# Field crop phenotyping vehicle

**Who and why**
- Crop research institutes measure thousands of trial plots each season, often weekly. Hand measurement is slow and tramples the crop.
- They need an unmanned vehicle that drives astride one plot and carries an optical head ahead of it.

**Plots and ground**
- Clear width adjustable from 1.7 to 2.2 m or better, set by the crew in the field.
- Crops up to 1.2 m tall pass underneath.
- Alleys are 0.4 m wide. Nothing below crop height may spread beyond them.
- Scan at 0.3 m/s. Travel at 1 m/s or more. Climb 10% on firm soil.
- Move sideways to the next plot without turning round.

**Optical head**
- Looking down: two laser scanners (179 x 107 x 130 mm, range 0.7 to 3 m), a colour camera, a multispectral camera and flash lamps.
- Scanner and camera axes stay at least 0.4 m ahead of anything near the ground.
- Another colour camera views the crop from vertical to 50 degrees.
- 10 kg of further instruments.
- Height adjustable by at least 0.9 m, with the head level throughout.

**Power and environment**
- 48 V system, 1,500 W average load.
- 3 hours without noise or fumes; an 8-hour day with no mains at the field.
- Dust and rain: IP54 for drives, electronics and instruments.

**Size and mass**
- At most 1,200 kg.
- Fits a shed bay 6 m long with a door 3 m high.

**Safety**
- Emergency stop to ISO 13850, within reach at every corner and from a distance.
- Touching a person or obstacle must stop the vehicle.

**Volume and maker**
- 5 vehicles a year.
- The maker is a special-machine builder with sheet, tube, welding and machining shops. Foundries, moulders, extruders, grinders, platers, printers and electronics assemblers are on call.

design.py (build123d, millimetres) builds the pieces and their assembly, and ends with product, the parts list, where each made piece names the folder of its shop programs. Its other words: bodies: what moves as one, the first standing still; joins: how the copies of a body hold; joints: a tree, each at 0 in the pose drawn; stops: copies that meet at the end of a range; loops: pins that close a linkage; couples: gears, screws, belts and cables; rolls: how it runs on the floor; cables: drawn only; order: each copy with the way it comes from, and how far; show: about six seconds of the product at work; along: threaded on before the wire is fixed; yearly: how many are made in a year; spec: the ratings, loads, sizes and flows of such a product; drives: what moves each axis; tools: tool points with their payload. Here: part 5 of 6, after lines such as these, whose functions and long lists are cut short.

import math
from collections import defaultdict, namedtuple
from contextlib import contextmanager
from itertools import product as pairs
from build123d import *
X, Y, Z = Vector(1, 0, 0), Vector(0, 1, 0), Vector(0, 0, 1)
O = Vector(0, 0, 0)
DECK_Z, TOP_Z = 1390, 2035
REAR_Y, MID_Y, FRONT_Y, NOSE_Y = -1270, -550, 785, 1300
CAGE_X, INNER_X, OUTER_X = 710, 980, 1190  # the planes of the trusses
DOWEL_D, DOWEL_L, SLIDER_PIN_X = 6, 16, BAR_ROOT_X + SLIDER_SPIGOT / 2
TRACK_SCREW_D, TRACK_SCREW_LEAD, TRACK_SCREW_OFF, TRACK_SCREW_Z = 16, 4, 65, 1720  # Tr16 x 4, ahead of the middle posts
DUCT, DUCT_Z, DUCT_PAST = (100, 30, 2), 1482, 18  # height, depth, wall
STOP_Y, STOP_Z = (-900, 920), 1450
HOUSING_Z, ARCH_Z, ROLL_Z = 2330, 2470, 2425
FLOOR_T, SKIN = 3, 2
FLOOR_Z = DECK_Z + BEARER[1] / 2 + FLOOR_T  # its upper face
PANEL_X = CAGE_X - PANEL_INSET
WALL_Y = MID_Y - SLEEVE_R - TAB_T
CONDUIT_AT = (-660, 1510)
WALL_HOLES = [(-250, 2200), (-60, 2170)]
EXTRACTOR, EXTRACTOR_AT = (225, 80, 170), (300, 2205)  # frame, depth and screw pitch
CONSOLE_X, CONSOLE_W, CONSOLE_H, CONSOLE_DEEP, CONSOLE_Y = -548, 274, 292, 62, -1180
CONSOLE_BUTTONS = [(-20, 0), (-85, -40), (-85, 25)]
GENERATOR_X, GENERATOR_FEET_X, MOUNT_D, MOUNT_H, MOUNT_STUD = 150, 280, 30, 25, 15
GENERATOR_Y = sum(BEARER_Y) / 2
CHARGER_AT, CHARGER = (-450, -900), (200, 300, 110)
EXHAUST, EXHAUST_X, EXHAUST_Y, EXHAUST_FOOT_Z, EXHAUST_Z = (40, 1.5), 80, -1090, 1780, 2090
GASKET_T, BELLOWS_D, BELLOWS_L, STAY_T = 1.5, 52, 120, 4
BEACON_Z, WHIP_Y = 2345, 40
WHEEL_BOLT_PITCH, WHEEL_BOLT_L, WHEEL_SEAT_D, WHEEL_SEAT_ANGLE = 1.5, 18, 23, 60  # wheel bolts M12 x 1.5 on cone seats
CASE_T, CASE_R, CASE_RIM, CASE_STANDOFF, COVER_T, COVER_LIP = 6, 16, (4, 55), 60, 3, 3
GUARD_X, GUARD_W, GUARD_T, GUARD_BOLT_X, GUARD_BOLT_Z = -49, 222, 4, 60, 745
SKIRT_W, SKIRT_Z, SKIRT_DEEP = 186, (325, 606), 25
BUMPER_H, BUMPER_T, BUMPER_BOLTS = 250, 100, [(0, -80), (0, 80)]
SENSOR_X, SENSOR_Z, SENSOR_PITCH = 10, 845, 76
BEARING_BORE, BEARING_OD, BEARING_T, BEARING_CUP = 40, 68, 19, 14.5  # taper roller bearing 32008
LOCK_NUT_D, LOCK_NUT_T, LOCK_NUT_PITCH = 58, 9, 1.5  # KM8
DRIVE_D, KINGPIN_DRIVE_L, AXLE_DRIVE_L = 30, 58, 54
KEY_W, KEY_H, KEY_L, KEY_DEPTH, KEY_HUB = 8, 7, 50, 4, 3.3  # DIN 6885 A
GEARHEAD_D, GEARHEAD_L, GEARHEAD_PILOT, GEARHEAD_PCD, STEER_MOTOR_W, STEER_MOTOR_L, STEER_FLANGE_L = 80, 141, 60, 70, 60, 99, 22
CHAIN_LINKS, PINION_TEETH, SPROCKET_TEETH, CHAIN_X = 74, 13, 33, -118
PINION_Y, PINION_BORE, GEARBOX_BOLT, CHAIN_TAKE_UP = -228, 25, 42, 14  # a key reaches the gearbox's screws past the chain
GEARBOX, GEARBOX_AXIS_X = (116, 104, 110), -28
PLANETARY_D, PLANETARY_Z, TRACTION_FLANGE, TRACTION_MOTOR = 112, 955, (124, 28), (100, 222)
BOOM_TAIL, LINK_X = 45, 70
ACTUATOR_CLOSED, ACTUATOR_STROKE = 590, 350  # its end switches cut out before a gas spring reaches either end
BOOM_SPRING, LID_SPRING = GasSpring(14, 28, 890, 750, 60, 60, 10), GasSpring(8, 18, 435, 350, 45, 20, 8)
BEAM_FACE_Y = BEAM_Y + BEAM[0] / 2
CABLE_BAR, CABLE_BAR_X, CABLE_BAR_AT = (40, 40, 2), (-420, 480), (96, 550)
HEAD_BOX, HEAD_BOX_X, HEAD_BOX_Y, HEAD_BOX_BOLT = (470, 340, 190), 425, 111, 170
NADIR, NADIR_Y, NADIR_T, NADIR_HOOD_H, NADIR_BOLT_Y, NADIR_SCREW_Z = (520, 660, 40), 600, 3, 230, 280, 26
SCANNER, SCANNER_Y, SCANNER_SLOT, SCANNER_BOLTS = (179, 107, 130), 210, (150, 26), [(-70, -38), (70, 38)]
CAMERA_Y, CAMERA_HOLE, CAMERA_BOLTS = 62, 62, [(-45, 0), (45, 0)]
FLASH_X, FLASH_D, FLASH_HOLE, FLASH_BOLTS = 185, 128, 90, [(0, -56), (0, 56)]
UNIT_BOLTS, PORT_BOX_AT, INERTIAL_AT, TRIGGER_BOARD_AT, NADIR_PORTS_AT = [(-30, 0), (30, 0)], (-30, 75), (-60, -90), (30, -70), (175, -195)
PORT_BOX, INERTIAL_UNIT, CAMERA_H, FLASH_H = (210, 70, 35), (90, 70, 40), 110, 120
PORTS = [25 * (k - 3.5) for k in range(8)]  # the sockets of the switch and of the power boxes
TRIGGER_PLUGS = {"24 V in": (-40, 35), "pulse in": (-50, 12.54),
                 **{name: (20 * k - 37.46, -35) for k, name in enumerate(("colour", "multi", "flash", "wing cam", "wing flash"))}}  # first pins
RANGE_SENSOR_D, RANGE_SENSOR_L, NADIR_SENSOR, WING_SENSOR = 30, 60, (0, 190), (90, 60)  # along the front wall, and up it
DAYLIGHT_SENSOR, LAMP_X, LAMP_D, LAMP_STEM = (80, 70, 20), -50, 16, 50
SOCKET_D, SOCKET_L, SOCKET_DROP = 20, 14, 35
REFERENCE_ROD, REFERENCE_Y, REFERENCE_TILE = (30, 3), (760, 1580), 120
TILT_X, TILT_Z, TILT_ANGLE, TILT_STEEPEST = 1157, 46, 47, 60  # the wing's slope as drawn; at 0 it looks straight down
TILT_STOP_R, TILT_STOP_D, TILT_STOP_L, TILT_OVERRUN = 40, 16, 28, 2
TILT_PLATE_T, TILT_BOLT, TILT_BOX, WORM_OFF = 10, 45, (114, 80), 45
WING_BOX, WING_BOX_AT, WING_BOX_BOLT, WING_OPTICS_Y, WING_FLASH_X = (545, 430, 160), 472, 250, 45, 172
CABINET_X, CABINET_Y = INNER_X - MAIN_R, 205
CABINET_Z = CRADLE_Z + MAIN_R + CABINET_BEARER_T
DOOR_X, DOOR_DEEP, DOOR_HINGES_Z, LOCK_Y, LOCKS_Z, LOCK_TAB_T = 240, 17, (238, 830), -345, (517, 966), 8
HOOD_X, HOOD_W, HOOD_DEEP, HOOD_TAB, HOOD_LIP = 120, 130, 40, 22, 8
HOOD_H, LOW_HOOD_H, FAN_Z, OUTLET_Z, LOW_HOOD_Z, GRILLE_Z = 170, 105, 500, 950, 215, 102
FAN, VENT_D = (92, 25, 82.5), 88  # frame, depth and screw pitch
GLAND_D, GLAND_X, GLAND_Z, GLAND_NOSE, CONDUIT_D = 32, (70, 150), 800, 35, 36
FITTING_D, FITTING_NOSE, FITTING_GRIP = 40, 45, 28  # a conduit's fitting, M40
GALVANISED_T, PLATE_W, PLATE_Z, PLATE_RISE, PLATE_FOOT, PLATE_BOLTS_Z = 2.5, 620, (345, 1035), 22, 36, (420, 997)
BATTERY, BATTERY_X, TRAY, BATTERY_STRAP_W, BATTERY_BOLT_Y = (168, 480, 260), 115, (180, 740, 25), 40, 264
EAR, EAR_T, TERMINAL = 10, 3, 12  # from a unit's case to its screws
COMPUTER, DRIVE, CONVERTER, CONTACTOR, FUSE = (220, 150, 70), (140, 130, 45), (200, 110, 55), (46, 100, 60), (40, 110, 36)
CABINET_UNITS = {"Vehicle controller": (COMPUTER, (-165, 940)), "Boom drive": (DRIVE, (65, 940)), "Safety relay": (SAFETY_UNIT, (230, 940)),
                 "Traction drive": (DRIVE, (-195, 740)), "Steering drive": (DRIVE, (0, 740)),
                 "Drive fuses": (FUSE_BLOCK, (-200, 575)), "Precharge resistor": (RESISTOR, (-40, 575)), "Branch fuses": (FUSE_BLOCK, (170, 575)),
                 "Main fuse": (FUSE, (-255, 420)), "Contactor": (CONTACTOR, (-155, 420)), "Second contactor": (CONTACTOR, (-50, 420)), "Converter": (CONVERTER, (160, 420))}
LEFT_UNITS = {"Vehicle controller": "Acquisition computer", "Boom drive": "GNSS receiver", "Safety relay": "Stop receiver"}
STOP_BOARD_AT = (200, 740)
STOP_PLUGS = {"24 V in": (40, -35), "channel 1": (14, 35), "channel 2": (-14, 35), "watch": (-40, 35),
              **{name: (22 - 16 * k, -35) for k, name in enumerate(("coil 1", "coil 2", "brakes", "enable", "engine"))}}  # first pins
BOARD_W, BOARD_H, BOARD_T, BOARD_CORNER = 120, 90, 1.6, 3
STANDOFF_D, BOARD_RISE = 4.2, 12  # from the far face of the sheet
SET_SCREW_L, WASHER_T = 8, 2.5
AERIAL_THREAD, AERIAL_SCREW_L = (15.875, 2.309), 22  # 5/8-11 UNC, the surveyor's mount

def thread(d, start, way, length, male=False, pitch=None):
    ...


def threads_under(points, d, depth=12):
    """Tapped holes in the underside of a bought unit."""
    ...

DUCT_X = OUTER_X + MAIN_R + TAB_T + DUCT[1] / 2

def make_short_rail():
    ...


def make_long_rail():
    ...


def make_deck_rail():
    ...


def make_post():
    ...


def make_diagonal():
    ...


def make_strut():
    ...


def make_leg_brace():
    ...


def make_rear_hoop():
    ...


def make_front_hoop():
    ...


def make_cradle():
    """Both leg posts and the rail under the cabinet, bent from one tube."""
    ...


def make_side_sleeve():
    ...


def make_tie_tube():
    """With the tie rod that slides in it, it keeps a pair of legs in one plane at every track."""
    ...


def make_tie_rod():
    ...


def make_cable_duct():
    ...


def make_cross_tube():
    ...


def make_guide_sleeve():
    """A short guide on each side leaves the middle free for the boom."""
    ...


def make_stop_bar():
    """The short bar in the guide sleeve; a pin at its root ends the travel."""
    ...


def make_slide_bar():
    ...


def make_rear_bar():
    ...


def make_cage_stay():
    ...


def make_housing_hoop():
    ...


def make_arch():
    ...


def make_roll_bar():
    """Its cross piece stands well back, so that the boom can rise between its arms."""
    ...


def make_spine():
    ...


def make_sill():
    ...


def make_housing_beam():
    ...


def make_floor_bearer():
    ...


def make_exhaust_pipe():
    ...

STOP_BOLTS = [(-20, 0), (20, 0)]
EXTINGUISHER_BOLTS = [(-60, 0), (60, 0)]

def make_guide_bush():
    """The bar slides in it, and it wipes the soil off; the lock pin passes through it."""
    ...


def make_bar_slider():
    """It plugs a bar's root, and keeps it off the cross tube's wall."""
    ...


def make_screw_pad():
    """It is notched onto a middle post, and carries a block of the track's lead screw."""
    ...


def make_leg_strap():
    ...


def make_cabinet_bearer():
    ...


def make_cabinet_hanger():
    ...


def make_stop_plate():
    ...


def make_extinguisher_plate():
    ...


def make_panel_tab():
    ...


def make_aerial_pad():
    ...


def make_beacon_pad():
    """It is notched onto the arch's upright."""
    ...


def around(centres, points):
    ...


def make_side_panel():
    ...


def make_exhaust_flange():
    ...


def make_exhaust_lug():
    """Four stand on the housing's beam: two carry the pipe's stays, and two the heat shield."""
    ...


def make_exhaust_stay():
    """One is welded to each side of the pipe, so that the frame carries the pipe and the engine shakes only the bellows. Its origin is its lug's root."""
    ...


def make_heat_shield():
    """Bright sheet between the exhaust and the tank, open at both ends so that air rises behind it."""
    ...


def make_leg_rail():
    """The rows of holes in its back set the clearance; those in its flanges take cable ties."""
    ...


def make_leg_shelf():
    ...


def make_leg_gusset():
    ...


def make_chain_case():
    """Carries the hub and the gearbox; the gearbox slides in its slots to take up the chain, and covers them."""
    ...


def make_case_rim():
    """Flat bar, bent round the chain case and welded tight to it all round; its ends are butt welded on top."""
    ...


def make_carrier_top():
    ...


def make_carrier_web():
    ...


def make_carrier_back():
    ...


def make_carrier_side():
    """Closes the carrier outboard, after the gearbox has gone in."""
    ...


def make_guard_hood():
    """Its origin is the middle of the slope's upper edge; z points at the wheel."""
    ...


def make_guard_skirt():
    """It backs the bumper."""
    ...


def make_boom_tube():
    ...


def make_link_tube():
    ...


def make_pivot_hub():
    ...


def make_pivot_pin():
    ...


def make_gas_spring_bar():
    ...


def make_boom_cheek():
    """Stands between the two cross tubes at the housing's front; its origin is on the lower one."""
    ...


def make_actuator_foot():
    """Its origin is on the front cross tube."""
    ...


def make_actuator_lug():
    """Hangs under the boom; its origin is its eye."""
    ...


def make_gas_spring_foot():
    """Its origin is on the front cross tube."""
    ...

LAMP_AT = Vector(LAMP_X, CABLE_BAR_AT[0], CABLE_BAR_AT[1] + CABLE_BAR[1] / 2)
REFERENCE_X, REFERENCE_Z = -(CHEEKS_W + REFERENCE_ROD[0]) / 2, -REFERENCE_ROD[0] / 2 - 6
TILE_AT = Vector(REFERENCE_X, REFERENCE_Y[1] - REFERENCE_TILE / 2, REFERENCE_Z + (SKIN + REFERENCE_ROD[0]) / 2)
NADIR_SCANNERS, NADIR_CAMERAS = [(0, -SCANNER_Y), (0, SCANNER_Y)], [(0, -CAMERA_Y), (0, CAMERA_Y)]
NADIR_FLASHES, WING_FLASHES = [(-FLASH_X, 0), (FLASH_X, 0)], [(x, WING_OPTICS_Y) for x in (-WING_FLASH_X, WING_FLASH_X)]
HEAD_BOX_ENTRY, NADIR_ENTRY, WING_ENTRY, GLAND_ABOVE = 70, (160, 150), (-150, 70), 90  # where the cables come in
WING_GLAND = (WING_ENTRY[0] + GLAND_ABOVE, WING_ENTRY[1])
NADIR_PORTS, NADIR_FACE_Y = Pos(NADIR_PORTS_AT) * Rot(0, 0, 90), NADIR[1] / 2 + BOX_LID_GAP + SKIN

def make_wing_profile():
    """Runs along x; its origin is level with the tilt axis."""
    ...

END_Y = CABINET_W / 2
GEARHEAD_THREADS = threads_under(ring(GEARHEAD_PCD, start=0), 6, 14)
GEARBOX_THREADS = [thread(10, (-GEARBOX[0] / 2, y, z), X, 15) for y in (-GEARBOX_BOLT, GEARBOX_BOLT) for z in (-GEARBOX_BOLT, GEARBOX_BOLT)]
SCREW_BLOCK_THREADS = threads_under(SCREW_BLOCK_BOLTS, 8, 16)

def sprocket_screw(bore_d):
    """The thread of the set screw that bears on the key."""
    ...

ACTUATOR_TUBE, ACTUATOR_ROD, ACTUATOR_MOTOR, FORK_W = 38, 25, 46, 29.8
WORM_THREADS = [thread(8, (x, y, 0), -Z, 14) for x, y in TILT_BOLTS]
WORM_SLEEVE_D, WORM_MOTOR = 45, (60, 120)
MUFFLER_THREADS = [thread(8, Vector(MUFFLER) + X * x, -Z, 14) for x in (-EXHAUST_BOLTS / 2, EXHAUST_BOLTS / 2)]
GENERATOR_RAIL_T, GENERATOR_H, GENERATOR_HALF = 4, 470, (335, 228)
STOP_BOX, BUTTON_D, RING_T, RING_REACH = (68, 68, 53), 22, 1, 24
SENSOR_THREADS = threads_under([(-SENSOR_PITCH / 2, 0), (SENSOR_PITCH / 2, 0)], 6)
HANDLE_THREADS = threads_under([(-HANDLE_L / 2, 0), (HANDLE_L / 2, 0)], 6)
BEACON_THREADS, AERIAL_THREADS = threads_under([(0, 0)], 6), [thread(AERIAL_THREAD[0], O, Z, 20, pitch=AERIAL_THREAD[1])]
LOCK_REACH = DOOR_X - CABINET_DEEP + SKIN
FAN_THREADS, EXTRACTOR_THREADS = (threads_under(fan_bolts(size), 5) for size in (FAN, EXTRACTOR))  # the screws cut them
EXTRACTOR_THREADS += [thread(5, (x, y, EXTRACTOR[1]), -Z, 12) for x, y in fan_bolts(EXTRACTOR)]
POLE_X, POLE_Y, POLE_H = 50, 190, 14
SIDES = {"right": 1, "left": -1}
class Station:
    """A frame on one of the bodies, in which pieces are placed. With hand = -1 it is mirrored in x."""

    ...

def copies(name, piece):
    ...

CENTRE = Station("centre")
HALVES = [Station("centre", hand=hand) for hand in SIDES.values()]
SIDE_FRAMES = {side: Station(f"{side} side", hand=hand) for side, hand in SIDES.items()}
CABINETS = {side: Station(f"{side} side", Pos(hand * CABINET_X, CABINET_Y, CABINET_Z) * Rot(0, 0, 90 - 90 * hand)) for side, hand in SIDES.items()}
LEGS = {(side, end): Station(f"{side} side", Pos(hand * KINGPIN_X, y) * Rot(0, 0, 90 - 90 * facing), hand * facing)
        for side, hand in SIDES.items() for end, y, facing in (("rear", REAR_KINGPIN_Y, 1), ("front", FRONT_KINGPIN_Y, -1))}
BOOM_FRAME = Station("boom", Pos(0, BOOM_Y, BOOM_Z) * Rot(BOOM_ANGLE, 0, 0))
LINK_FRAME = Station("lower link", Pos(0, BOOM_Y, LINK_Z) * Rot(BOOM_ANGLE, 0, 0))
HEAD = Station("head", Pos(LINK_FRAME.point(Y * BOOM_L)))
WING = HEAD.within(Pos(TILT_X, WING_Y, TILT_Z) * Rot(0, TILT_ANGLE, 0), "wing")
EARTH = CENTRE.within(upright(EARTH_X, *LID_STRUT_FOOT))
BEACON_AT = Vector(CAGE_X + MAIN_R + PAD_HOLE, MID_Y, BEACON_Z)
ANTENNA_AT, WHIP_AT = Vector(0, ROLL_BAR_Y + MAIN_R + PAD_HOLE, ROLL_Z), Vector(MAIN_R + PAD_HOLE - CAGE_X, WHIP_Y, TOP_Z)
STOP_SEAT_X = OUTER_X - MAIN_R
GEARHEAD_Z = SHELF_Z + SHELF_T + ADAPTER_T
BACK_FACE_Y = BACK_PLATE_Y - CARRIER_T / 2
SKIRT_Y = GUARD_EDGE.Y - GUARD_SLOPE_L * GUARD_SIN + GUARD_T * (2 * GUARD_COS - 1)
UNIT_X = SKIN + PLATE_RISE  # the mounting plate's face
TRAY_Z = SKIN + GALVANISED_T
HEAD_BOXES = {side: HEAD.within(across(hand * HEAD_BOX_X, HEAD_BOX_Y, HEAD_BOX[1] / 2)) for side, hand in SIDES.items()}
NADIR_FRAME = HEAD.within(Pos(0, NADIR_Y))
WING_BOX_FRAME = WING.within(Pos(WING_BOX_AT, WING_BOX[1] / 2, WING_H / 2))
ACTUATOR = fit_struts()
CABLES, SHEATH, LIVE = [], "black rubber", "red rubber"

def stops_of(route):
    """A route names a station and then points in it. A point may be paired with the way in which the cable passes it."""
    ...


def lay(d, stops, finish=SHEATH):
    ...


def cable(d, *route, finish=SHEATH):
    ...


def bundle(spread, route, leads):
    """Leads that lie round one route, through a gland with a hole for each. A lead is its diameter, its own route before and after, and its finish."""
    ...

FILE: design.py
def socket_of(z, w, length, x=0, y=0):
    return (x - w / 2 - SOCKET_L, y, z + length - SOCKET_DROP), X


# The leads in a cabinet: diameter, from, to. An end is a unit, a pole of the battery, a plug of the stop board or a conduit.
# Those with a finish are single cores; all others carry their own return.
CABINET_LEADS = [
    # 48 V; the drive fuses' block has the negative busbar
    (9, "battery +", "Main fuse", LIVE), (9, "Main fuse", "Contactor", LIVE), (9, "Contactor", "Second contactor", LIVE),
    (9, "Second contactor", "Drive fuses", LIVE), (9, "battery -", "Drive fuses", SHEATH), (5, "Second contactor", "Precharge resistor"),
    (9, "Drive fuses", "Traction drive", LIVE), (9, "Drive fuses", "Traction drive", SHEATH),
    (7, "Drive fuses", "Steering drive", LIVE), (7, "Drive fuses", "Steering drive", SHEATH),
    (6, "Main fuse", "Converter", LIVE), (6, "Drive fuses", "Converter", SHEATH),
    (7, "Main fuse", "rear conduit", LIVE), (7, "Drive fuses", "rear conduit", SHEATH),  # from the charger
    # 24 V
    (4, "Converter", "rear conduit"),  # from the key switch
    (9, "Converter", "Branch fuses"), (6, "Branch fuses", "Vehicle controller"), (6, "Branch fuses", "24 V in"), (5, "Branch fuses", "Safety relay"),
    (5, "Branch fuses", "Boom drive"), (5, "Branch fuses", "Steering drive"), (5, "Branch fuses", "Traction drive"),  # their logic
    (5, "Branch fuses", "rear conduit"),  # to the beacon
    # Stop circuit
    (7, "Safety relay", "front conduit"), (7, "Safety relay", "rear conduit"),  # the loop: stop stations; console and the other cabinet
    (4, "coil 1", "Contactor"), (4, "coil 2", "Traction drive"), (4, "Traction drive", "Second contactor"),  # through the drive's bus-ready contact
    (4, "Contactor", "Second contactor"),  # their mirror contacts
    (6, "brakes", "Traction drive"), (4, "enable", "Traction drive"), (4, "enable", "Steering drive"),
    # CAN, and on to the other cabinet
    (5, "Vehicle controller", "Boom drive"), (5, "Boom drive", "Steering drive"), (5, "Steering drive", "Traction drive"), (5, "Traction drive", "rear conduit")]
OWN_LEADS = {
    "right": [(6, "Drive fuses", "Boom drive", LIVE), (6, "Drive fuses", "Boom drive", SHEATH), (4, "enable", "Boom drive"),
              *[(4, start, "Safety relay") for start in ("channel 1", "channel 2", "watch", "Contactor")],
              (4, "engine", "rear conduit"),  # to the generator's run input
              (8, "Boom drive", "front conduit"), (8, "Boom drive", "front conduit"),  # to the lift actuator and the tilt motor
              (7, "Branch fuses", "front conduit"),  # 24 V to the head
              (5, "Vehicle controller", "front conduit"), (5, "Vehicle controller", "front conduit")],  # from the two range sensors
    "left": [*[(4, start, "rear conduit") for start in ("channel 1", "channel 2", "watch", "Contactor")],  # to the safety relay
             (6, "Branch fuses", "rear conduit"), (6, "Acquisition computer", "rear conduit"),  # 24 V and Ethernet to the wing
             (6, "Acquisition computer", "front conduit"), (4, "Acquisition computer", "front conduit"),  # Ethernet and the pulse to the head
             (5, "GNSS receiver", "rear conduit"), (5, "GNSS receiver", "rear conduit"), (5, "Stop receiver", "rear conduit")]}  # from the aerials
TERMINAL_PITCH, WIRING_X = 11, UNIT_X + COMPUTER[2] + 10  # the leads rise from their terminals to above the tallest case


def terminals(size, centre):
    count = (size[0] - 5) // TERMINAL_PITCH
    return [Vector(UNIT_X + 2 * TERMINAL, centre[0] + TERMINAL_PITCH * (k - (count - 1) / 2), centre[1] + side * (size[1] + TERMINAL) / 2)
            for side in (-1, 1) for k in range(count)]


def wire_cabinet(side):
    s, ends = CABINETS[side], {"rear": -SIDES[side], "front": SIDES[side]}
    free = {name: terminals(*unit) for name, unit in CABINET_UNITS.items()}
    free.update({left: free[right] for right, left in LEFT_UNITS.items()})
    plugs = {name: Vector(UNIT_X - GALVANISED_T + BOARD_RISE + BOARD_T, STOP_BOARD_AT[0] + y, STOP_BOARD_AT[1] + z) for name, (y, z) in STOP_PLUGS.items()}
    poles = {name: Vector(BATTERY_X + POLE_X, y, TRAY_Z + BATTERY[2] + POLE_H) for name, y in (("battery +", -POLE_Y), ("battery -", POLE_Y))}
    conduits = {f"{name} conduit": (end, []) for name, end in ends.items()}

    def rise(name, toward, d):
        """From a plug, or from the nearest free terminal that leaves room to bend, to above the cases."""
        foot = plugs.get(name) or min((p for p in free[name] if math.dist((p.Y, p.Z), (toward.Y, toward.Z)) > 8 * d), key=lambda p: (p - toward).length)
        if name in free:
            free[name].remove(foot)
        return [foot, Vector(WIRING_X, foot.Y, foot.Z)]

    def leave(name, toward, d):
        """A lead's start, and the top of its arch toward a point. The arches differ in height, so that they cross."""
        foot, top = rise(name, toward, d)
        return [s, (foot, X), (top, X), arch(top, toward)]

    def arch(a, b):
        lane = 45 + 9 * (sum(map(len, free.values())) % 6)
        return Vector(WIRING_X + min(math.dist((a.Y, a.Z), (b.Y, b.Z)) / 2, lane), (a.Y + b.Y) / 2, (a.Z + b.Z) / 2)

    for d, start, end, *finish in CABINET_LEADS + OWN_LEADS[side]:
        if end in conduits:
            way, leads = conduits[end]
            leads.append((d, leave(start, Vector(0, way * (END_Y - 70), GLAND_Z), d), [], *finish))
            continue
        if start in poles:
            route, top = [s, (poles[start], Z)], poles[start]
        else:
            foot, top = rise(start, plugs.get(end) or sum(free[end], O) / len(free[end]), d)
            route = [s, (foot, X), (top, X)]
        far_foot, far_top = rise(end, top, d)
        lay(d, stops_of(route + [arch(top, far_top)] * (start not in poles) + [(far_top, -X), (far_foot, -X)]), *finish)
    fan_foot = Vector(HOOD_X, SKIN + FAN[1] / 2 - END_Y, FAN_Z - FAN[0] / 2)
    cable(4, *leave("Branch fuses", fan_foot, 4), fan_foot + Vector(10, 40, -40), (fan_foot, Z))
    for end, leads in conduits.values():
        bundle(11, [s, ((GLAND_X[0] + 25, end * (END_Y - 70), GLAND_Z), Y * end - X),
                    *[((GLAND_X[0], end * y, GLAND_Z), Y * end) for y in (END_Y - 15, END_Y + FITTING_NOSE)]], leads)
    for name, end in ends.items():
        mouth = Vector(0, end * (END_Y - 30), GLAND_Z)
        wire_leg(side, name, end, [leave(unit, mouth, 14) for unit in ("Traction drive", "Traction drive", "Steering drive", "Safety relay")])


def wire_leg(side, name, end, starts):
    """The traction motor, the obstacle sensor, the steering motor and the bumper each have a cable; a motor's carries power, feedback and the brake.

    Those to the wheel carrier have slack for the steering.
    """
    cabinet, leg = CABINETS[side], LEGS[side, name]
    carrier = leg.within(body=f"{side} {name} carrier")
    gland_y = abs(cabinet.point(Y * end * END_Y).Y - leg.place.position.Y)
    onward = [(10, [leg, (-15, 20, 1325), carrier, (-85, -100, 1310), (-165, -190, 1235), socket_of(PLANETARY_Z + TRACTION_FLANGE[1], *TRACTION_MOTOR, GEARBOX_AXIS_X, PINION_Y)]),
              (5, [leg, (-5, 20, 1332), carrier, (-70, -115, 1320), (-115, -270, 1200), (-60, -345, 970), ((SENSOR_X, BACK_FACE_Y - 30, SENSOR_Z + 28), -Z)]),
              (9, [leg, (-95, 60, 1290), socket_of(GEARHEAD_Z + GEARHEAD_L + STEER_FLANGE_L, STEER_MOTOR_W, STEER_MOTOR_L)]),
              (5, [leg, (-10, 20, 1338), carrier, (-76, -115, 1326), (-121, -274, 1200), (-150, -325, 850), (-178, -375, 600),
                   ((GUARD_X - SKIRT_W / 2, SKIRT_Y - 20, SKIRT_Z[0] + BUMPER_H - 30), X)])]
    bundle(5.4, [cabinet, *[((GLAND_X[1], end * y, GLAND_Z), Y * end) for y in (END_Y - 30, END_Y + GLAND_NOSE + 5)], leg, (-25, (gland_y + 160) / 2, 1200), (-30, 150, 1305)],
           [(d, start, route) for start, (d, route) in zip(starts, onward)])


def wire_side_frame(side):
    """Both conduits hang in a loop between the side frame's two trusses, where no setting of the track pinches them.

    The leads inside a conduit are left out, and so are the tees by which thin cables leave it.
    """
    s, half, (y, z) = SIDE_FRAMES[side], HALVES[side == "left"], CONDUIT_AT
    gland_x, gland_z, nose = CABINET_X + GLAND_X[0], CABINET_Z + GLAND_Z, END_Y + FITTING_NOSE
    cable(CONDUIT_D, half, ((PANEL_X - 10, y, z), X), ((CAGE_X + 15, y, z), X), s, (1075, -630, 1645), (1075, -795, 1795), (1035, -940, 1710), (1040, -885, 1505),
          (1045, -750, 1400), (1040, -620, 1250), (1032, -440, 1090), *[((gland_x, CABINET_Y - out, gland_z), Y) for out in (nose, nose - FITTING_GRIP)])
    cable(CONDUIT_D, s, *[((gland_x, CABINET_Y + out, gland_z), Y) for out in (nose - FITTING_GRIP, nose)], (1030, 765, 1175), (1040, 735, 1410), (1070, 785, 1495),
          (1120, 1015, 1550), (1100, 1075, 1685), (1020, 1005, 1805), half, (700, 870, 1660), (610, 720, 1500), (600, 500, 1455), (600, 100, 1450), (520, -280, 1480), (300, -370, 1510),
          Station(LINK_FRAME.body, LINK_FRAME.place, s.hand), (110, 260, 40), *[((LINK_X, y, 38), Y) for y in (600, 1300, 1900)],
          Station(HEAD.body, HEAD.place, s.hand), (20, -120, 80), (55, 0, 145), *[((HEAD_BOX_X - HEAD_BOX[0] / 2 + x, ENTRY_Y, ENTRY_Z), X) for x in (-10, 20)])
    cable(14, CENTRE, ((CHARGER_AT[0] + 40 * s.hand, CHARGER_AT[1] + CHARGER[1] / 2 + TERMINAL, FLOOR_Z + TERMINAL), Y),
          (CHARGER_AT[0] + 130 * s.hand, y, z - 50), half, ((PANEL_X - 10, y, z), X))
    box_x, half_box = STOP_SEAT_X + STOP_BOX[2] / 2, STOP_BOX[1] / 2
    cable(7, s, ((box_x, STOP_Y[0] + half_box, STOP_Z), Y), (DUCT_X, -810, 1462), *[((DUCT_X, along, DUCT_Z + 25), Y) for along in (MID_Y - 60, FRONT_Y + 30)], ((box_x, STOP_Y[1] - half_box, STOP_Z), Y))
    cable(7, s, ((box_x, STOP_Y[1], STOP_Z + half_box), Z), (1140, 900, 1530), (1090, 760, 1470), (1080, 725, 1330), (1070, 740, 1170), ((gland_x, CABINET_Y + nose, gland_z), -Y))
    cable(5, half, ((BEACON_AT.X, MID_Y - 30, BEACON_Z + 12), -Y), (770, -610, 2290), (735, -600, 2100), (735, -600, 1650), (CAGE_X + 25, y, z))

def wire_centre():
    s, (y, z) = CENTRE, CONDUIT_AT
    left, right = ((hand * (PANEL_X - 10), y, z) for hand in (-1, 1))  # where the rear conduits open

    def panel(x):
        return (GENERATOR_X + x, GENERATOR_Y + 55, FLOOR_Z + MOUNT_H + 270), Y

    # 230 V to the charger and the extractor, and the earth leads
    cable(12, s, panel(115), (230, -700, 1670), (50, -635, 1530), (-300, -640, 1450), ((CHARGER_AT[0] + 75, CHARGER_AT[1] + CHARGER[1] / 2 + TERMINAL, FLOOR_Z + TERMINAL), -Y))
    cable(9, s, panel(150), (300, -690, 1800), ((EXTRACTOR_AT[0], WALL_Y - 40, EXTRACTOR_AT[1] - EXTRACTOR[0] / 2), Z))
    cable(4, s, ((GENERATOR_X - GENERATOR_HALF[0] - 11, GENERATOR_Y - GENERATOR_HALF[1] + 11, FLOOR_Z + MOUNT_H + 380), -X), (-235, -1130, 1930),
          EARTH, ((RING_REACH, 0, 3.2), -X), finish="green rubber")
    cable(4, s, ((CHARGER_AT[0], CHARGER_AT[1] - CHARGER[1] / 2, FLOOR_Z + 40), -Y), (-330, -1180, 1650), EARTH, ((0, -RING_REACH, RING_T + 3.2), Y), finish="green rubber")
    # The engine's run input; the console; and between the cabinets the stop loop, the left stop board's leads, the key's and the start button's lines and CAN
    cable(4, s, panel(185), (400, -670, 1620), (right, X))
    for x, dz in CONSOLE_BUTTONS:
        cable(6, s, ((CONSOLE_X + x, CONSOLE_Y + 45, FLOOR_Z + CONSOLE_H / 2 + dz), Y), (-625, -900, 1560 + dz), (left, -X))
    cable(16, s, (left, X), (-400, -625, 1560), (400, -625, 1560), (right, X))
    # To the aerials, and along the boom to the wing
    for x, top in WALL_HOLES:
        cable(12, s, (left, X), (-560, -680, 1700), (x - 60, -720, top - 110), ((x, WALL_Y - 30, top), Y))
    (boom_x, boom_z), (mast_x, mast_z) = WALL_HOLES
    cable(CONDUIT_D, s, ((mast_x, WALL_Y - 30, mast_z), Y), ((mast_x, WALL_Y + 20, mast_z), Y), (-5, -455, 2245), (85, -505, 2355), (30, -675, 2470), (-45, -635, 2595),
          (-40, -400, 2590), (10, -220, 2495), ((0, ANTENNA_AT.Y - 14, ROLL_Z + 38), Y))
    cable(6, s, ((WHIP_AT.X, WHIP_Y - 14, TOP_Z + 14), -Y), (-660, -250, 2070), (-500, -490, 2100), ((boom_x, WALL_Y + 20, boom_z), -Y))
    cable(CONDUIT_D, s, ((boom_x, WALL_Y - 30, boom_z), Y), ((boom_x, WALL_Y + 30, boom_z), Y), (-160, -330, 2170),
          BOOM_FRAME, (-40, 380, 85), ((0, 700, 55), Y), ((0, 1400, 55), Y), (0, 2000, 59),
          HEAD, (20, -35, 585), (170, 80, 620), (475, 85, 600), (695, 115, 590), (870, -60, 665), (785, -125, 805), (515, 205, 805),
          WING, (-800, 180, 68), *[((x, 45, 46), X) for x in (-550, -100)],
          WING_BOX_FRAME, ((-WING_BOX[0] / 2 - 50, *WING_ENTRY), X), ((-WING_BOX[0] / 2 + 20, *WING_ENTRY), X))
    cable(8, s, (600, 500, 1455), (350, 640, 1450), (130, 690, 1480), ACTUATOR, ((ACTUATOR_MOTOR / 2 + 4, -ACTUATOR_MOTOR, 55), -X))


def wire_head():
    """The right box shares out power and triggers, and the left one Ethernet; each instrument has its own leads."""
    right, left, pan, wing, half = HEAD_BOXES["right"], HEAD_BOXES["left"], NADIR_FRAME, WING_BOX_FRAME, HEAD_BOX[0] / 2
    from_right, from_left = ([box, ((hand * (20 - half), 0, HEAD_BOX_ENTRY), X * hand)] for box, hand in ((right, 1), (left, -1)))  # out of the conduits
    socket_z = PORT_BOX[2] + SOCKET_L

    def plug(name, way=Z):
        return [right, ((*around([TRIGGER_BOARD_AT], [TRIGGER_PLUGS[name]])[0], BOARD_RISE + BOARD_T), way)]

    def port(box, k, way=Z):
        return [box, ((PORT_BOX_AT[0] + PORTS[k], PORT_BOX_AT[1], SKIN + socket_z), way)]

    def pan_port(k, way=Z):
        return [pan, ((NADIR_PORTS_AT[0], NADIR_PORTS_AT[1] + PORTS[k], NADIR_T + socket_z), way)]

    def passing(box, end, y, way=1):
        return [box, *[((end * (half + x), y, HEAD_BOX_ENTRY), X * end * way) for x in (-20, GLAND_NOSE + 3)[::way]]]

    def to_pan(box, hand):
        return [*passing(box, -hand, -GLAND_ABOVE), HEAD, ((hand * 123, 74, 84), Y + Z * 0.3), (hand * 135, 160, 125),
                pan, *[((hand * NADIR_ENTRY[0], out - NADIR_FACE_Y, NADIR_ENTRY[1]), Y) for out in (-GLAND_NOSE - 3, 20)]]

    def onto(centre, h, dx, dy=0):
        """Down onto an instrument in the pan, from the side that dx names."""
        x, y = centre[0] + dx, centre[1] + dy
        return [pan, (x + math.copysign(35, dx), y - 30, NADIR_T + h + 50), ((x, y, NADIR_T + h), -Z)]

    def beside(x, h, dx):
        """Onto an instrument in the wing's box."""
        return [wing, (x + dx - 20, -50, h - 5), ((x + dx, WING_OPTICS_Y - 31, SKIN + h - 12), Y)]

    scanners, cameras, flashes = ([(centre, h) for centre in centres] for centres, h in
                                  ((NADIR_SCANNERS, SCANNER[2] + SOCKET_L), (NADIR_CAMERAS, CAMERA_H), (NADIR_FLASHES, FLASH_H)))
    # The tilt motor's cable passes through the right box
    cable(8, *from_right, *passing(right, 1, 0), HEAD, (850, -10, 140), (975, -45, 100),
          ((TILT_X - TILT_BOX[0] / 2 - 16 - WORM_MOTOR[1] + SOCKET_DROP, BEAM_FACE_Y - TILT_BOX[1] / 2 - WORM_MOTOR[0] / 2 - SOCKET_L, TILT_Z + WORM_OFF), Y))
    # 24 V: into the power box, and from it to the trigger board, the lamp and the switch; the pulse crosses beside the switch's lead
    cable(7, *from_right, (-110, 20, 100), *port(right, 4, -Z))
    cable(6, *port(right, 6), (10, 25, 95), *plug("24 V in", -Z))
    cable(4, *port(right, 0), *passing(right, -1, GLAND_ABOVE), HEAD, (40, 45, 275), (LAMP_X, CABLE_BAR_AT[0], 410), (LAMP_AT - Z * LAMP_STEM, Z))
    bundle(5.4, passing(right, -1, GLAND_ABOVE) + passing(left, 1, GLAND_ABOVE, -1),
           [(6, port(right, 1), [left, ((PORT_BOX_AT[0] + PORT_BOX[0] / 2, PORT_BOX_AT[1], PORT_BOX[2] / 2), -X)]),
            (4, plug("pulse in") + [(-90, 0, 110)], [left, (160, 45, HEAD_BOX_ENTRY), (from_left[1][0], X)])])
    # Ethernet: the uplink, the inertial unit, the daylight sensor through its arm, and the four instruments in the pan
    cable(6, *from_left, (130, 20, 100), *port(left, 7, -Z))
    cable(6, *port(left, 0), (-90, -10, 110), ((*INERTIAL_AT, SKIN + INERTIAL_UNIT[2] + SOCKET_L), -Z))
    cable(5, *port(left, 1), (30, -40, 120), *passing(left, 1, -GLAND_ABOVE), HEAD, (-126, 72, 75), (-128, 170, 15),
          *[((REFERENCE_X, y, REFERENCE_Z), Y) for y in (320, REFERENCE_Y[1] + 5)], ((REFERENCE_X, REFERENCE_Y[1] + 28, REFERENCE_Z + 23), Z),
          ((REFERENCE_X, REFERENCE_Y[1] + 5, REFERENCE_Z + 44), -Y), ((REFERENCE_X, TILE_AT.Y + DAYLIGHT_SENSOR[1] / 2, REFERENCE_Z + 32), -Y - Z * 0.5))
    bundle(6.2, to_pan(left, -1), [(6, port(left, k) + [(PORTS[k] + 60, -30, 110)], onto(*unit, -5)) for k, unit in enumerate(scanners + cameras, 2)])
    # To the pan: 24 V for its own power box, three trigger lines, and the range sensor's lead
    bundle(5.6, to_pan(right, 1), [
        (7, port(right, 2) + [(-120, -20, 110)], [pan, (170, -250, 125), *pan_port(2, -Z)]),
        *[(4, plug(name) + [(-90, -100, 85 + 8 * k)], onto(*unit, 15, 15)) for k, (name, unit) in enumerate(zip(("colour", "multi", "flash"), cameras + flashes[1:]))],
        (5, from_right + [(-165, -45, HEAD_BOX_ENTRY)], [pan, (120, 0, 205), (40, 170, 205), ((NADIR_SENSOR[0], NADIR_FACE_Y - RANGE_SENSOR_L, NADIR_SENSOR[1]), Y)])])
    cable(4, pan, ((FLASH_X - 15, 0, NADIR_T + FLASH_H), Z), (90, 5, 200), *onto(*flashes[0], 15, 15))  # the trigger goes on to the second lamp
    for k, unit in zip((0, 7, 3, 4, 5, 6), scanners + cameras + flashes):
        cable(6, *pan_port(k), (NADIR_PORTS_AT[0] - 20, NADIR_PORTS_AT[1] + PORTS[k] + 10, 150), *onto(*unit, 5, -5))
    # The wing's two trigger lines and its range sensor's lead cross the tilt axis in a loop; its 24 V and Ethernet come through the boom's conduit
    bundle(3.5, [*passing(right, 1, GLAND_ABOVE), HEAD, (850, 50, 230), (960, 110, 150), (1000, 260, 110),
                 wing, *[((x - WING_BOX[0] / 2, *WING_GLAND), X) for x in (-GLAND_NOSE - 30, 20)]],
           [(4, plug("wing cam") + [(110, 0, 100)], beside(0, CAMERA_H, 15)), (4, plug("wing flash") + [(130, 0, 90)], beside(WING_FLASH_X, FLASH_H, 8)),
            (5, from_right + [(0, 10, 130)], [wing, (40, -30, 70), ((WING_SENSOR[0], WING_BOX[1] / 2 - RANGE_SENSOR_L, WING_SENSOR[1]), Y)])])
    cable(4, wing, ((WING_FLASH_X, WING_OPTICS_Y - 31, FLASH_H - 25), -Y), (0, -70, 100), ((8 - WING_FLASH_X, WING_OPTICS_Y - 31, SKIN + FLASH_H - 12), Y))
    for unit in ((-WING_FLASH_X, FLASH_H, -8), (0, CAMERA_H, -15), (0, CAMERA_H, 0), (WING_FLASH_X, FLASH_H, -8)):
        cable(6, wing, ((20 - WING_BOX[0] / 2, *WING_ENTRY), X), *beside(*unit))


ENTRY_Y, ENTRY_Z = HEAD_BOX_Y - HEAD_BOX_ENTRY, HEAD_BOX[1] / 2
for side in SIDES:
    wire_cabinet(side)
    wire_side_frame(side)
wire_centre()
wire_head()


# ---------------------------------------------------------------- pieces

RED, PALE, BLACK, WHITE = "#e2380f paint", "#d5d9dc paint", "#1c1d20 paint", "#eceeee paint"
TUBE_STEEL, STEEL, SHEET, ALLOY, ACETAL = "structural steel S355", "mild steel S235", "aluminium 5052-H32", "aluminium 6061-T6", "acetal (POM)"


def made(material, finish, *names, **more):
    """A name may be paired with the folder of the piece whose shape it shares."""
    named = [name if isinstance(name, tuple) else (name, name.lower().replace(" ", "_")) for name in names]
    return {name: {"folder": folder, "material": material, "finish": finish, **more} for name, folder in named}


def bought(description, *parts):
    """Each part: its name, material, finish and grams, and its threads if it has any."""
    return {name: {"bought": description, "material": material, "finish": finish, "grams": grams, **({"threads": threads} if threads else {})}
            for name, material, finish, grams, *threads in parts}


def screws(name, standard, *sizes, finish="stainless steel"):
    """A2-70, or 8.8 where they are zinc plated. Screws without a lock nut are set with medium thread lock."""
    return {f"{name} {size}": {"bought": f"{standard} {size}", "finish": finish} for size in sizes}


def gas_spring(spring, newtons):
    return f"gas spring with eyes {spring.rod}/{spring.tube}, stroke {spring.stroke}, length {spring.closed + spring.stroke}, {newtons} N"


def stud(d, length, pitch=None):
    return thread(d, O, -Z, length, True, pitch)


BLACK_PLASTIC, ZINC = "black plastic", "zinc steel"
PIECES = {
    **made(TUBE_STEEL, RED, "Short rail", "Long rail", "Deck rail", "Post", "Diagonal", "Strut", "Leg brace", "Rear hoop", "Front hoop", "Cradle",
           "Side sleeve", "Tie tube", "Tie rod", "Boom tube", "Link tube", "Pivot hub", "Gas spring bar", "Leg strap", "Actuator lug", "Guard hood"),
    **made(STEEL, RED, "Cabinet bearer", "Cabinet hanger", "Stop plate", "Extinguisher plate", "Guard skirt", "Screw pad", ("Duct tab", "panel_tab")),
    **made(TUBE_STEEL, PALE, ("Cage rail", "long_rail"), ("Housing rail", "short_rail"), ("Cage post", "post"), "Cage stay", "Housing hoop", "Arch", "Roll bar",
           "Spine", "Sill", "Housing beam", "Floor bearer", "Boom cheek", "Actuator foot", "Gas spring foot"),
    **made(STEEL, PALE, "Panel tab", "Aerial pad", "Beacon pad", "Exhaust lug", ("Nut pad", "screw_pad")),
    **made(TUBE_STEEL, BLACK, "Cross tube", "Guide sleeve", "Leg rail", "Leg shelf", "Leg gusset", "Chain case", "Case rim",
           "Carrier top", "Carrier web", "Carrier back", "Carrier side"),
    **made(TUBE_STEEL, "blackened steel", "Slide bar", "Rear bar", "Stop bar"),
    **made(ACETAL, BLACK_PLASTIC, "Guide bush", "Bar slider"),
    **made("aluminium 6063-T6", "aluminium", "Cable duct", "Wing profile"),
    **made("stainless steel 304", "stainless steel", "Exhaust pipe", "Exhaust flange", "Exhaust stay", "Pivot pin"),
    **made(SHEET, "aluminium", "Heat shield"),
    **made(SHEET, RED, "Side panel", "Rear panel", "Front wall", "Lid", "Lid rib", "Vent hood", "Low vent hood", "Wing lid"),
    **made(SHEET, BLACK, "Housing floor", "Console", "Chain cover"),
    **made("alloy steel 42CrMo4", "blackened steel", "Kingpin", "Axle"),
    **made("alloy steel 42CrMo4", "ground steel", "Seal ring"),
    **made(TUBE_STEEL, "steel", "Kingpin spacer", "Hub spacer"),
    **made("alloy steel 42CrMo4", ZINC, "Tilt shaft"),
    **made("steel C45", "blackened steel", "Kingpin housing", "Hub housing"),
    **made(ALLOY, "#c4202a paint", "Gearhead adapter"),
    **made(ALLOY, PALE, "Head beam", "Mast plate", "Tilt plate", "Reference arm", "Reference tile"),
    **made(ALLOY, BLACK, "Cable bar"),
    **made(SHEET, WHITE, "Cabinet shell", "Cabinet roof", "Cabinet floor", "Cabinet door", "Lock tab", "Wing box", "Nadir pan", "Nadir hood",
           "Trigger box", "Network box", "Head box lid"),
    **made("galvanised steel DX51D", ZINC, "Mounting plate", "Battery tray", "Battery strap"),
    **made("FR4", "green", "Stop board", "Trigger board"),

    **screws("Cap screw", "ISO4762", "M5x8", "M5x12", "M6x10", "M6x12", "M6x16", "M6x20", "M8x12", "M8x20"),
    **screws("Cap screw", "ISO4762", "M10x16", "M10x20", "M10x35", finish=ZINC),
    **screws("Hex bolt", "ISO4017", "M12x20", "M12x25", finish=ZINC),
    **screws("Button screw", "ISO7380", "M5x6", "M5x8", "M5x12", "M6x10", "M6x12", "M6x16"),
    **screws("Pan screw", "ISO7045", "M3x6"),
    **screws("Lock nut", "ISO7040", "M6", "M8"),
    **screws("Clinch nut", "CLINCH", "M5", "M6"),
    "Set screw": {"bought": f"ISO4026 M6x{SET_SCREW_L}"},
    "Board standoff": {"bought": f"STANDOFF M3x{BOARD_RISE}"},
    "Tilt stop pin": {"bought": f"ISO2338 {TILT_STOP_D}x{TILT_STOP_L}"},
    **bought(f"wheel bolt M12 x {WHEEL_BOLT_PITCH} x {WHEEL_BOLT_L}, 60 degree cone, 10.9", ("Wheel bolt", "alloy steel", ZINC, 62, stud(12, WHEEL_BOLT_L, WHEEL_BOLT_PITCH))),
    **bought("hexagon screw 5/8-11 UNC x 7/8, stainless", ("Aerial screw", "stainless steel", "stainless steel", 65, stud(AERIAL_THREAD[0], AERIAL_SCREW_L, AERIAL_THREAD[1]))),
    **bought("shoulder screw 8 x 10, M6, ISO 7379, 12.9", ("Shoulder screw 8x10", "alloy steel", ZINC, 11, stud(6, 11))),
    **bought("shoulder screw 10 x 10, M8, ISO 7379, 12.9", ("Shoulder screw 10x10", "alloy steel", ZINC, 20, stud(8, 13))),
    **bought("shoulder screw 10 x 30, M8, ISO 7379, 12.9", ("Shoulder screw 10x30", "alloy steel", ZINC, 33, stud(8, 13))),
    **bought("large washer ISO 7093 M10, 30 x 2.5", ("End washer", "steel", ZINC, 12)),
    "Blind rivet": {"bought": "aluminium blind rivet 4 mm, dome head, for 4 mm of grip", "material": "aluminium", "finish": "aluminium", "grams": 0.6, "set": True},
    **bought("slotted spring pin ISO 8752 8 x 60, heavy duty", ("Spring pin", "spring steel", "steel", 13)),
    **bought(f"slotted spring pin ISO 8752 {DOWEL_D} x {DOWEL_L}, heavy duty", ("Dowel pin", "spring steel", "steel", 2)),
    **bought("ball lock pin 10 x 60, round handle, stainless", ("Lock pin", "stainless steel", "stainless steel", 57)),
    **bought("T-slot nut for profile, slot 10, M8, steel", ("Slot nut", "steel", ZINC, 14, thread(8, Z * 1.8, -Z, 6.8))),
    **bought(f"steel hexagon spacer M6, {CASE_STANDOFF} high, with stud", ("Cover standoff", "steel", ZINC, 39, stud(6, 8), thread(6, Z * CASE_STANDOFF, -Z, 12))),
    **bought(f"parallel key DIN6885 A {KEY_W} x {KEY_H} x {KEY_L}, steel C45", ("Parallel key", "steel C45", "steel", 21)),
    **bought("tubular cable lug 6 mm2, hole M6, tinned copper", ("Earth ring", "copper", "tin", 3)),

    **bought("taper roller bearing 32008, 40 x 68 x 19", ("Bearing cup", "bearing steel 100Cr6", "ground steel", 89), ("Bearing cone", "bearing steel 100Cr6", "ground steel", 181)),
    **bought("rotary shaft seal 50 x 72 x 8, type AS, nbr", ("Shaft seal", "rubber NBR", "black rubber", 37)),
    **bought("self-locking bearing nut KM8, M40 x 1.5", ("Bearing nut", "steel", "steel", 85, thread(BEARING_BORE, O, Z, LOCK_NUT_T, pitch=LOCK_NUT_PITCH))),
    **bought("oil-filled flanged bush 20 x 25 x 20, flange 30 x 2.5, sintered bronze", ("Flanged bush", "sintered bronze", "bronze", 28)),
    **bought("servo gear motor 48 V 200 W, 2000 rpm, planetary gearbox 200:1 with hollow output and two locating holes in its flange, absolute encoder, IP65",
             ("Steering gearhead", "steel", BLACK, 3100, *GEARHEAD_THREADS), ("Steering output", "steel", "steel", 320),
             ("Steering flange", "aluminium", "aluminium", 180), ("Steering motor", "aluminium", BLACK, 1100)),
    **bought("servo gear motor 48 V 750 W, 3000 rpm, bevel planetary gearbox 30:1, 65 N m at its output, spring brake 24 V 5 N m with hand release, encoder, IP65",
             ("Bevel gearbox", "cast iron", "#3a3c40 paint", 4800, *GEARBOX_THREADS), ("Gearbox shaft", "steel", "steel", 540),
             ("Planetary stage", "aluminium", "aluminium", 5600), ("Traction motor", "aluminium", BLACK, 5200)),
    **bought(f"chain sprocket 12B-1, {PINION_TEETH} teeth, hub 52 long, keyed bore 25", ("Pinion", "steel C45", "steel", 720, sprocket_screw(PINION_BORE))),
    **bought(f"chain sprocket 12B-1, {SPROCKET_TEETH} teeth, hub 52 long, bore 30 with two keyways", ("Sprocket", "steel C45", "steel", 2950, sprocket_screw(DRIVE_D))),
    **bought(f"roller chain 12B-1, simplex, {CHAIN_LINKS} pitches", ("Chain", "steel", "grey steel", 1620)),
    **bought(f"lead screw Tr{TRACK_SCREW_D} x {TRACK_SCREW_LEAD}, stainless, with hexagon end, bronze nut block and sealed thrust bearing block",
             ("Track screw", "stainless steel", "stainless steel", 830), ("Track nut", "bronze", "bronze", 510, *SCREW_BLOCK_THREADS),
             ("Track bearing", "steel", "blackened steel", 450, *SCREW_BLOCK_THREADS)),
    **bought("wheel: pneumatic tyre 135/80 R15 on an alloy rim 4J x 15, PCD 4 x 100, 60 degree seats", ("Rim", "aluminium", "#939496 paint", 5200), ("Tyre", "rubber", "#3b3935 rubber", 5400)),
    **bought(f"electric linear actuator 48 V 5 A, 6000 N, 10 mm/s, stroke {ACTUATOR_STROKE}, self-locking lead screw, potentiometer and limit switches",
             ("Actuator case", "aluminium", "aluminium", 3800), ("Actuator rod", "stainless steel", "stainless steel", 1000)),
    **bought(gas_spring(BOOM_SPRING, 400), ("Gas spring tube", "steel", WHITE, 950), ("Gas spring rod", "steel", "chrome", 1000)),
    **bought(gas_spring(LID_SPRING, 100), ("Lid spring tube", "steel", BLACK, 250), ("Lid spring rod", "steel", "chrome", 170)),
    **bought("worm gear motor 48 V 150 W, 2000 rpm, gearbox 1000:1 with hollow output, self-locking, absolute encoder, IP65",
             ("Worm gearbox", "aluminium", "#8d9194 paint", 2700, *WORM_THREADS), ("Worm motor", "aluminium", BLACK, 1500), ("Worm sleeve", "steel", "steel", 750)),

    **bought("laser scanner 24 V 25 W, 650 nm, 70 degree fan, 0.7 to 3 m, Ethernet",
             ("Laser scanner", "aluminium", "#2f6fb5 paint", 2280, *threads_under(SCANNER_BOLTS, 6)), ("Scanner window", "glass", "clear", 20)),
    **bought("colour camera 24 V 5 W with lens, Ethernet, trigger input", ("Colour camera", "aluminium", BLACK, 750, *threads_under(CAMERA_BOLTS, 6))),
    **bought("multispectral camera 24 V 7 W with lens, Ethernet, trigger input", ("Multispectral camera", "aluminium", BLACK, 850, *threads_under(CAMERA_BOLTS, 6))),
    **bought("xenon flash lamp 24 V 30 W, trigger input", ("Flash lamp", "aluminium", BLACK, 850, *threads_under(FLASH_BOLTS, 6)), ("Flash window", "glass", "clear", 48)),
    **bought("Ethernet switch 24 V 12 W, 8 ports with power over Ethernet", ("Network switch", "aluminium", "dark grey paint", 600, *threads_under(UNIT_BOLTS, 6))),
    **bought("power distribution box 24 V 10 A, 8 sockets", ("Power box", "PA6", BLACK_PLASTIC, 300, *threads_under(UNIT_BOLTS, 6))),
    **bought("inertial measurement unit 2 W, power over Ethernet", ("Inertial unit", "aluminium", "#c4202a paint", 300, *threads_under(UNIT_BOLTS, 6))),
    **bought("downwelling light sensor for the cameras' bands, 2 W, power over Ethernet, IP67", ("Daylight sensor", "aluminium", BLACK, 130, *threads_under(UNIT_BOLTS, 6))),
    **bought(f"LED signal lamp 24 V 1 W, blue, stem M{LAMP_D} x {LAMP_STEM} with locknut, IP65",
             ("Signal lamp", "PC", "#2a3f9e plastic", 25, stud(LAMP_D, LAMP_STEM, 1.5)), ("Signal lamp nut", "PA6", BLACK_PLASTIC, 2, thread(LAMP_D, O, Z, 7, pitch=1.5))),
    **bought("ultrasonic range sensor M30 24 V 1 W, 0.2 to 3 m, with locknut, IP67",
             ("Range sensor", "PBT", BLACK_PLASTIC, 90, stud(RANGE_SENSOR_D, RANGE_SENSOR_L, 1.5)),
             ("Range sensor nut", "PBT", BLACK_PLASTIC, 4, thread(RANGE_SENSOR_D, O, Z, 7, pitch=1.5))),
    **bought(f"safety bumper {SKIRT_W} x {BUMPER_H} x {BUMPER_T}, 2 NC contacts, IP65", ("Bumper", "PU", "#e2380f plastic", 850, *threads_under(BUMPER_BOLTS, 6))),
    **bought("RTK GNSS antenna", ("GNSS antenna", "ASA", "#b5484a plastic", 650, *AERIAL_THREADS)),
    **bought("dual-band whip aerial for the correction radio and the radio stop", ("Whip aerial", "steel", BLACK, 120, *AERIAL_THREADS)),
    **bought("ultrasonic obstacle sensor 24 V 1 W, IP67", ("Obstacle sensor", "PA6", "#c4202a plastic", 220, *SENSOR_THREADS)),
    **bought("LED beacon 24 V 5 W, amber", ("Beacon base", "PA6", BLACK_PLASTIC, 70, *BEACON_THREADS), ("Beacon dome", "PC", "#f08a12 plastic", 60)),
    **bought("emergency stop button 2 NC in a yellow box, IP65, fixed from behind", ("Stop box", "ABS", "#f2c014 plastic", 110, *threads_under(STOP_BOLTS, 5, 10)), ("Stop mushroom", "PA6", "red plastic", 28)),
    **bought("emergency stop button 22 mm, 40 mm head, twist release", ("Stop button", "PA6", "red plastic", 28, stud(BUTTON_D, 13, 1.5))),
    **bought("push button 22 mm, green", ("Start button", "PA6", "green plastic", 16, stud(BUTTON_D, 13, 1.5))),
    **bought("key selector switch 22 mm, 2 positions", ("Key switch", "zinc", "chrome", 55, stud(BUTTON_D, 13, 1.5))),
    **bought("contact block with fixing ring for a 22 mm operator, 2 contacts 10 A", ("Contact block", "PA6", "grey plastic", 25, thread(BUTTON_D, O, Z, 13, pitch=1.5))),
    **bought("powder fire extinguisher 1 kg in its bracket", ("Extinguisher", "steel", "#c8182a paint", 1840, *threads_under(EXTINGUISHER_BOLTS, 6)),
             ("Extinguisher foot", "PP", BLACK_PLASTIC, 60), ("Extinguisher valve", "brass", BLACK, 200)),

    **bought("petrol generator 230 V 3.5 kW with remote start and stop by a 24 V run input, 16 A breaker, 30 mA RCD and 15 litre tank",
             ("Generator frame", "steel", BLACK, 9000), ("Generator engine", "aluminium", "#55585c paint", 27000, *MUFFLER_THREADS),
             ("Generator alternator", "aluminium", "aluminium", 21000), ("Generator tank", "steel", "#c4202a paint", 14000)),
    **bought(f"exhaust bellows {EXHAUST[0]} x {BELLOWS_L} with weld ends, stainless steel 321", ("Bellows", "stainless steel 304", "stainless steel", 190)),
    **bought("exhaust gasket 40, two holes at 76, graphite on steel", ("Exhaust gasket", "graphite", "dark grey paint", 12)),
    **bought("rubber buffer mount 30 x 25 M6, stud 15 mm and tapped hole", ("Rubber mount", "rubber", "black rubber", 45, stud(6, MOUNT_STUD), thread(6, Z * MOUNT_H, -Z, 8))),
    **bought("sealed on-board battery charger 230 V to 48 V, 2 x 25 A, IP66", ("Charger", "aluminium", "#2f6fb5 paint", 7000)),
    **bought("lithium iron phosphate battery 48 V 50 Ah with protection and thermistor", ("Battery", "steel", "dark grey paint", 28000)),
    **bought("fanless vehicle controller 24 V 30 W, CAN bus", ("Vehicle controller", "aluminium", "dark grey paint", 2200)),
    **bought("fanless acquisition computer 24 V 60 W, 2 Ethernet ports, CAN bus, pulse output", ("Acquisition computer", "aluminium", "dark grey paint", 2600)),
    **bought("RTK GNSS receiver with radio 24 V 6 W", ("GNSS receiver", "aluminium", "#f2c014 paint", 900)),
    **bought("two-channel motor driver 48 V, 2 x 10 A, 24 V logic, safe torque off, CAN bus", ("Boom drive", "aluminium", "aluminium", 700)),
    **bought("two-channel servo driver 48 V, 2 x 60 A peak, 24 V logic, safe torque off, brake outputs, bus-ready contact, 2 sensor inputs, CAN bus",
             ("Traction drive", "aluminium", "aluminium", 950)),
    **bought("two-channel servo driver 48 V, 2 x 20 A peak, 24 V logic, safe torque off, CAN bus", ("Steering drive", "aluminium", "aluminium", 750)),
    **bought("fuse holder with battery isolator, 100 A main fuse, 30 A charger fuse and 15 A converter fuse, 58 V", ("Main fuse", "PA6", BLACK_PLASTIC, 260)),
    **bought("fuse block 58 V with negative busbar: traction 80 A, steering 30 A, boom 20 A", ("Drive fuses", "PA6", BLACK_PLASTIC, 240)),
    **bought("blade fuse block 32 V, 10 ways, with negative busbar and fuses of 1 to 10 A", ("Branch fuses", "PA6", BLACK_PLASTIC, 190)),
    **bought("contactor 48 V 150 A with mirror contact, coil 24 V", ("Contactor", "PA6", BLACK_PLASTIC, 480), ("Second contactor", "PA6", BLACK_PLASTIC, 480)),
    **bought("wirewound resistor 22 ohm 50 W in an aluminium case", ("Precharge resistor", "aluminium", "aluminium", 60)),
    **bought("safety relay 24 V 3 W, two channels with cross-fault detection, monitored start, feedback loop, 4 NO", ("Safety relay", "PA6", "#f2c014 plastic", 350)),
    **bought("radio emergency stop receiver 24 V 3 W, 2 safety contacts that open on a stop or on loss of its hand transmitter", ("Stop receiver", "PA6", "#f2c014 plastic", 400)),
    **bought("DC converter 48 V to 24 V, 600 W, with remote on", ("Converter", "aluminium", "aluminium", 1500)),
    **bought("axial fan 92 x 92 x 25, 24 V 3 W, 87 m3/h", ("Fan", "PBT-GF30", BLACK_PLASTIC, 95, *FAN_THREADS)),
    **bought("axial fan 225 x 225 x 80, 230 V 65 W, 1000 m3/h, with thermal cut-out and earth terminal, IP55", ("Extractor", "aluminium", BLACK, 1700, *EXTRACTOR_THREADS)),
    **bought("wire finger guard for a 225 fan, gaps 6", ("Finger guard", "steel", ZINC, 150)),
    **bought("coarse open-cell foam air filter mat 126 x 166 x 38", ("Vent mat", "foam", "dark grey rubber", 22)),
    **bought("coarse open-cell foam air filter mat 126 x 101 x 38", ("Low vent mat", "foam", "dark grey rubber", 14)),
    **bought("louvred filter grille 176 x 104", ("Grille", "ABS", "#7d8083 plastic", 70)),
    **bought("nylon cable gland M32 with multi-hole seal and locknut, IP68",
             ("Gland", "PA6", BLACK_PLASTIC, 32, stud(GLAND_D, 9, 1.5)), ("Gland nut", "PA6", BLACK_PLASTIC, 5.5, thread(GLAND_D, O, Z, 7, pitch=1.5))),
    **bought(f"nylon fitting M{FITTING_D} for corrugated conduit {CONDUIT_D}, with sealing ring and locknut, IP66",
             ("Conduit fitting", "PA6", BLACK_PLASTIC, 48, stud(FITTING_D, 12, 1.5)), ("Conduit fitting nut", "PA6", BLACK_PLASTIC, 7, thread(FITTING_D, O, Z, 7, pitch=1.5))),
    **bought("EPDM grommet, bore 36, hole 46", ("Grommet", "rubber EPDM", "black rubber", 9)),
    **bought("self-adhesive EPDM foam strip 16 x 7", ("Door seal", "foam", "black rubber", 55)),
    **bought("self-adhesive nitrile foam strip 10 x 7, 1.8 m", ("Case seal", "foam", "black rubber", 20)),
    **bought("self-adhesive EPDM foam strip 10 x 3, 1.6 m", ("Box seal", "foam", "black rubber", 7)),
    **bought("self-adhesive EPDM foam strip 10 x 3, 1.9 m", ("Wing seal", "foam", "black rubber", 9)),
    **bought("self-adhesive EPDM rubber strip 40 x 5", ("Battery pad", "rubber EPDM", "black rubber", 95)),
    **bought("ribbed end plug for tube 70 x 4", ("Tube plug", "LDPE", BLACK_PLASTIC, 21)),
    **bought("end cap for profile 45 x 90", ("Profile cap", "PA6", BLACK_PLASTIC, 18)),
    **bought("weld-on bullet hinge 12 x 60, aluminium", ("Hinge pin", "aluminium", WHITE, 14), ("Hinge socket", "aluminium", WHITE, 7)),
    **bought("slotted door screw M6, head 24, with bonded sealing washer", ("Door screw", "steel", BLACK, 30, thread(6, Z * (3 - LOCK_REACH), -Z, LOCK_TAB_T + 5, True))),
    **bought("butt hinge 60 x 56 x 2, stainless steel", ("Hinge leaf", "stainless steel", "stainless steel", 42), ("Hinge flap", "stainless steel", "stainless steel", 33)),
    **bought("rubber draw latch 170 long, with its bracket", ("Latch bracket", "steel", BLACK, 40), ("Latch strap", "rubber EPDM", "black rubber", 45)),
    **bought("keeper for a rubber draw latch", ("Latch keeper", "steel", BLACK, 30)),
    **bought("bow handle 160 centres, M6", ("Handle", "PA6", BLACK_PLASTIC, 85, *HANDLE_THREADS)),
}


if __name__ == "__main__":
    assembly = Compound(children=[
        *copies("Short rail", make_short_rail()),  # Short rail
        *copies("Long rail", make_long_rail()),  # Long rail
        *copies("Deck rail", make_deck_rail()),  # Deck rail
        *copies("Post", make_post()),  # Post
        *copies("Diagonal", make_diagonal()),  # Diagonal
        *copies("Strut", make_strut()),  # Strut
        *copies("Leg brace", make_leg_brace()),  # Leg brace
        *copies("Rear hoop", make_rear_hoop()),  # Rear hoop
        *copies("Front hoop", make_front_hoop()),  # Front hoop
        *copies("Cradle", make_cradle()),  # Cradle
        *copies("Side sleeve", make_side_sleeve()),  # Side sleeve
        *copies("Tie tube", make_tie_tube()),  # Tie tube
        *copies("Tie rod", make_tie_rod()),  # Tie rod
        *copies("Boom tube", make_boom_tube()),  # Boom tube
        *copies("Link tube", make_link_tube()),  # Link tube
        *copies("Pivot hub", make_pivot_hub()),  # Pivot hub
        *copies("Gas spring bar", make_gas_spring_bar()),  # Gas spring bar
        *copies("Leg strap", make_leg_strap()),  # Leg strap
        *copies("Actuator lug", make_actuator_lug()),  # Actuator lug
        *copies("Guard hood", make_guard_hood()),  # Guard hood
        *copies("Cabinet bearer", make_cabinet_bearer()),  # Cabinet bearer
        *copies("Cabinet hanger", make_cabinet_hanger()),  # Cabinet hanger
        *copies("Stop plate", make_stop_plate()),  # Stop plate
        *copies("Extinguisher plate", make_extinguisher_plate()),  # Extinguisher plate
        *copies("Guard skirt", make_guard_skirt()),  # Guard skirt
        *copies("Screw pad", make_screw_pad()),  # Screw pad
        *copies("Duct tab", make_panel_tab()),  # Duct tab
        *copies("Cage rail", make_long_rail()),  # Cage rail
        *copies("Housing rail", make_short_rail()),  # Housing rail
        *copies("Cage post", make_post()),  # Cage post
        *copies("Cage stay", make_cage_stay()),  # Cage stay
        *copies("Housing hoop", make_housing_hoop()),  # Housing hoop
        *copies("Arch", make_arch()),  # Arch
        *copies("Roll bar", make_roll_bar()),  # Roll bar
        *copies("Spine", make_spine()),  # Spine
        *copies("Sill", make_sill()),  # Sill
        *copies("Housing beam", make_housing_beam()),  # Housing beam
        *copies("Floor bearer", make_floor_bearer()),  # Floor bearer
        *copies("Boom cheek", make_boom_cheek()),  # Boom cheek
        *copies("Actuator foot", make_actuator_foot()),  # Actuator foot
        *copies("Gas spring foot", make_gas_spring_foot()),  # Gas spring foot
        *copies("Panel tab", make_panel_tab()),  # Panel tab
        *copies("Aerial pad", make_aerial_pad()),  # Aerial pad
        *copies("Beacon pad", make_beacon_pad()),  # Beacon pad
        *copies("Exhaust lug", make_exhaust_lug()),  # Exhaust lug
        *copies("Nut pad", make_screw_pad()),  # Nut pad
        *copies("Cross tube", make_cross_tube()),  # Cross tube
        *copies("Guide sleeve", make_guide_sleeve()),  # Guide sleeve
        *copies("Leg rail", make_leg_rail()),  # Leg rail
        *copies("Leg shelf", make_leg_shelf()),  # Leg shelf
        *copies("Leg gusset", make_leg_gusset()),  # Leg gusset
        *copies("Chain case", make_chain_case()),  # Chain case
        *copies("Case rim", make_case_rim()),  # Case rim
        *copies("Carrier top", make_carrier_top()),  # Carrier top
        *copies("Carrier web", make_carrier_web()),  # Carrier web
        *copies("Carrier back", make_carrier_back()),  # Carrier back
        *copies("Carrier side", make_carrier_side()),  # Carrier side
        *copies("Slide bar", make_slide_bar()),  # Slide bar
        *copies("Rear bar", make_rear_bar()),  # Rear bar
        *copies("Stop bar", make_stop_bar()),  # Stop bar
        *copies("Guide bush", make_guide_bush()),  # Guide bush
        *copies("Bar slider", make_bar_slider()),  # Bar slider
        *copies("Cable duct", make_cable_duct()),  # Cable duct
        *copies("Wing profile", make_wing_profile()),  # Wing profile
        *copies("Exhaust pipe", make_exhaust_pipe()),  # Exhaust pipe
        *copies("Exhaust flange", make_exhaust_flange()),  # Exhaust flange
        *copies("Exhaust stay", make_exhaust_stay()),  # Exhaust stay
        *copies("Heat shield", make_heat_shield()),  # Heat shield
        *copies("Pivot pin", make_pivot_pin()),  # Pivot pin
        *copies("Side panel", make_side_panel()),  # Side panel
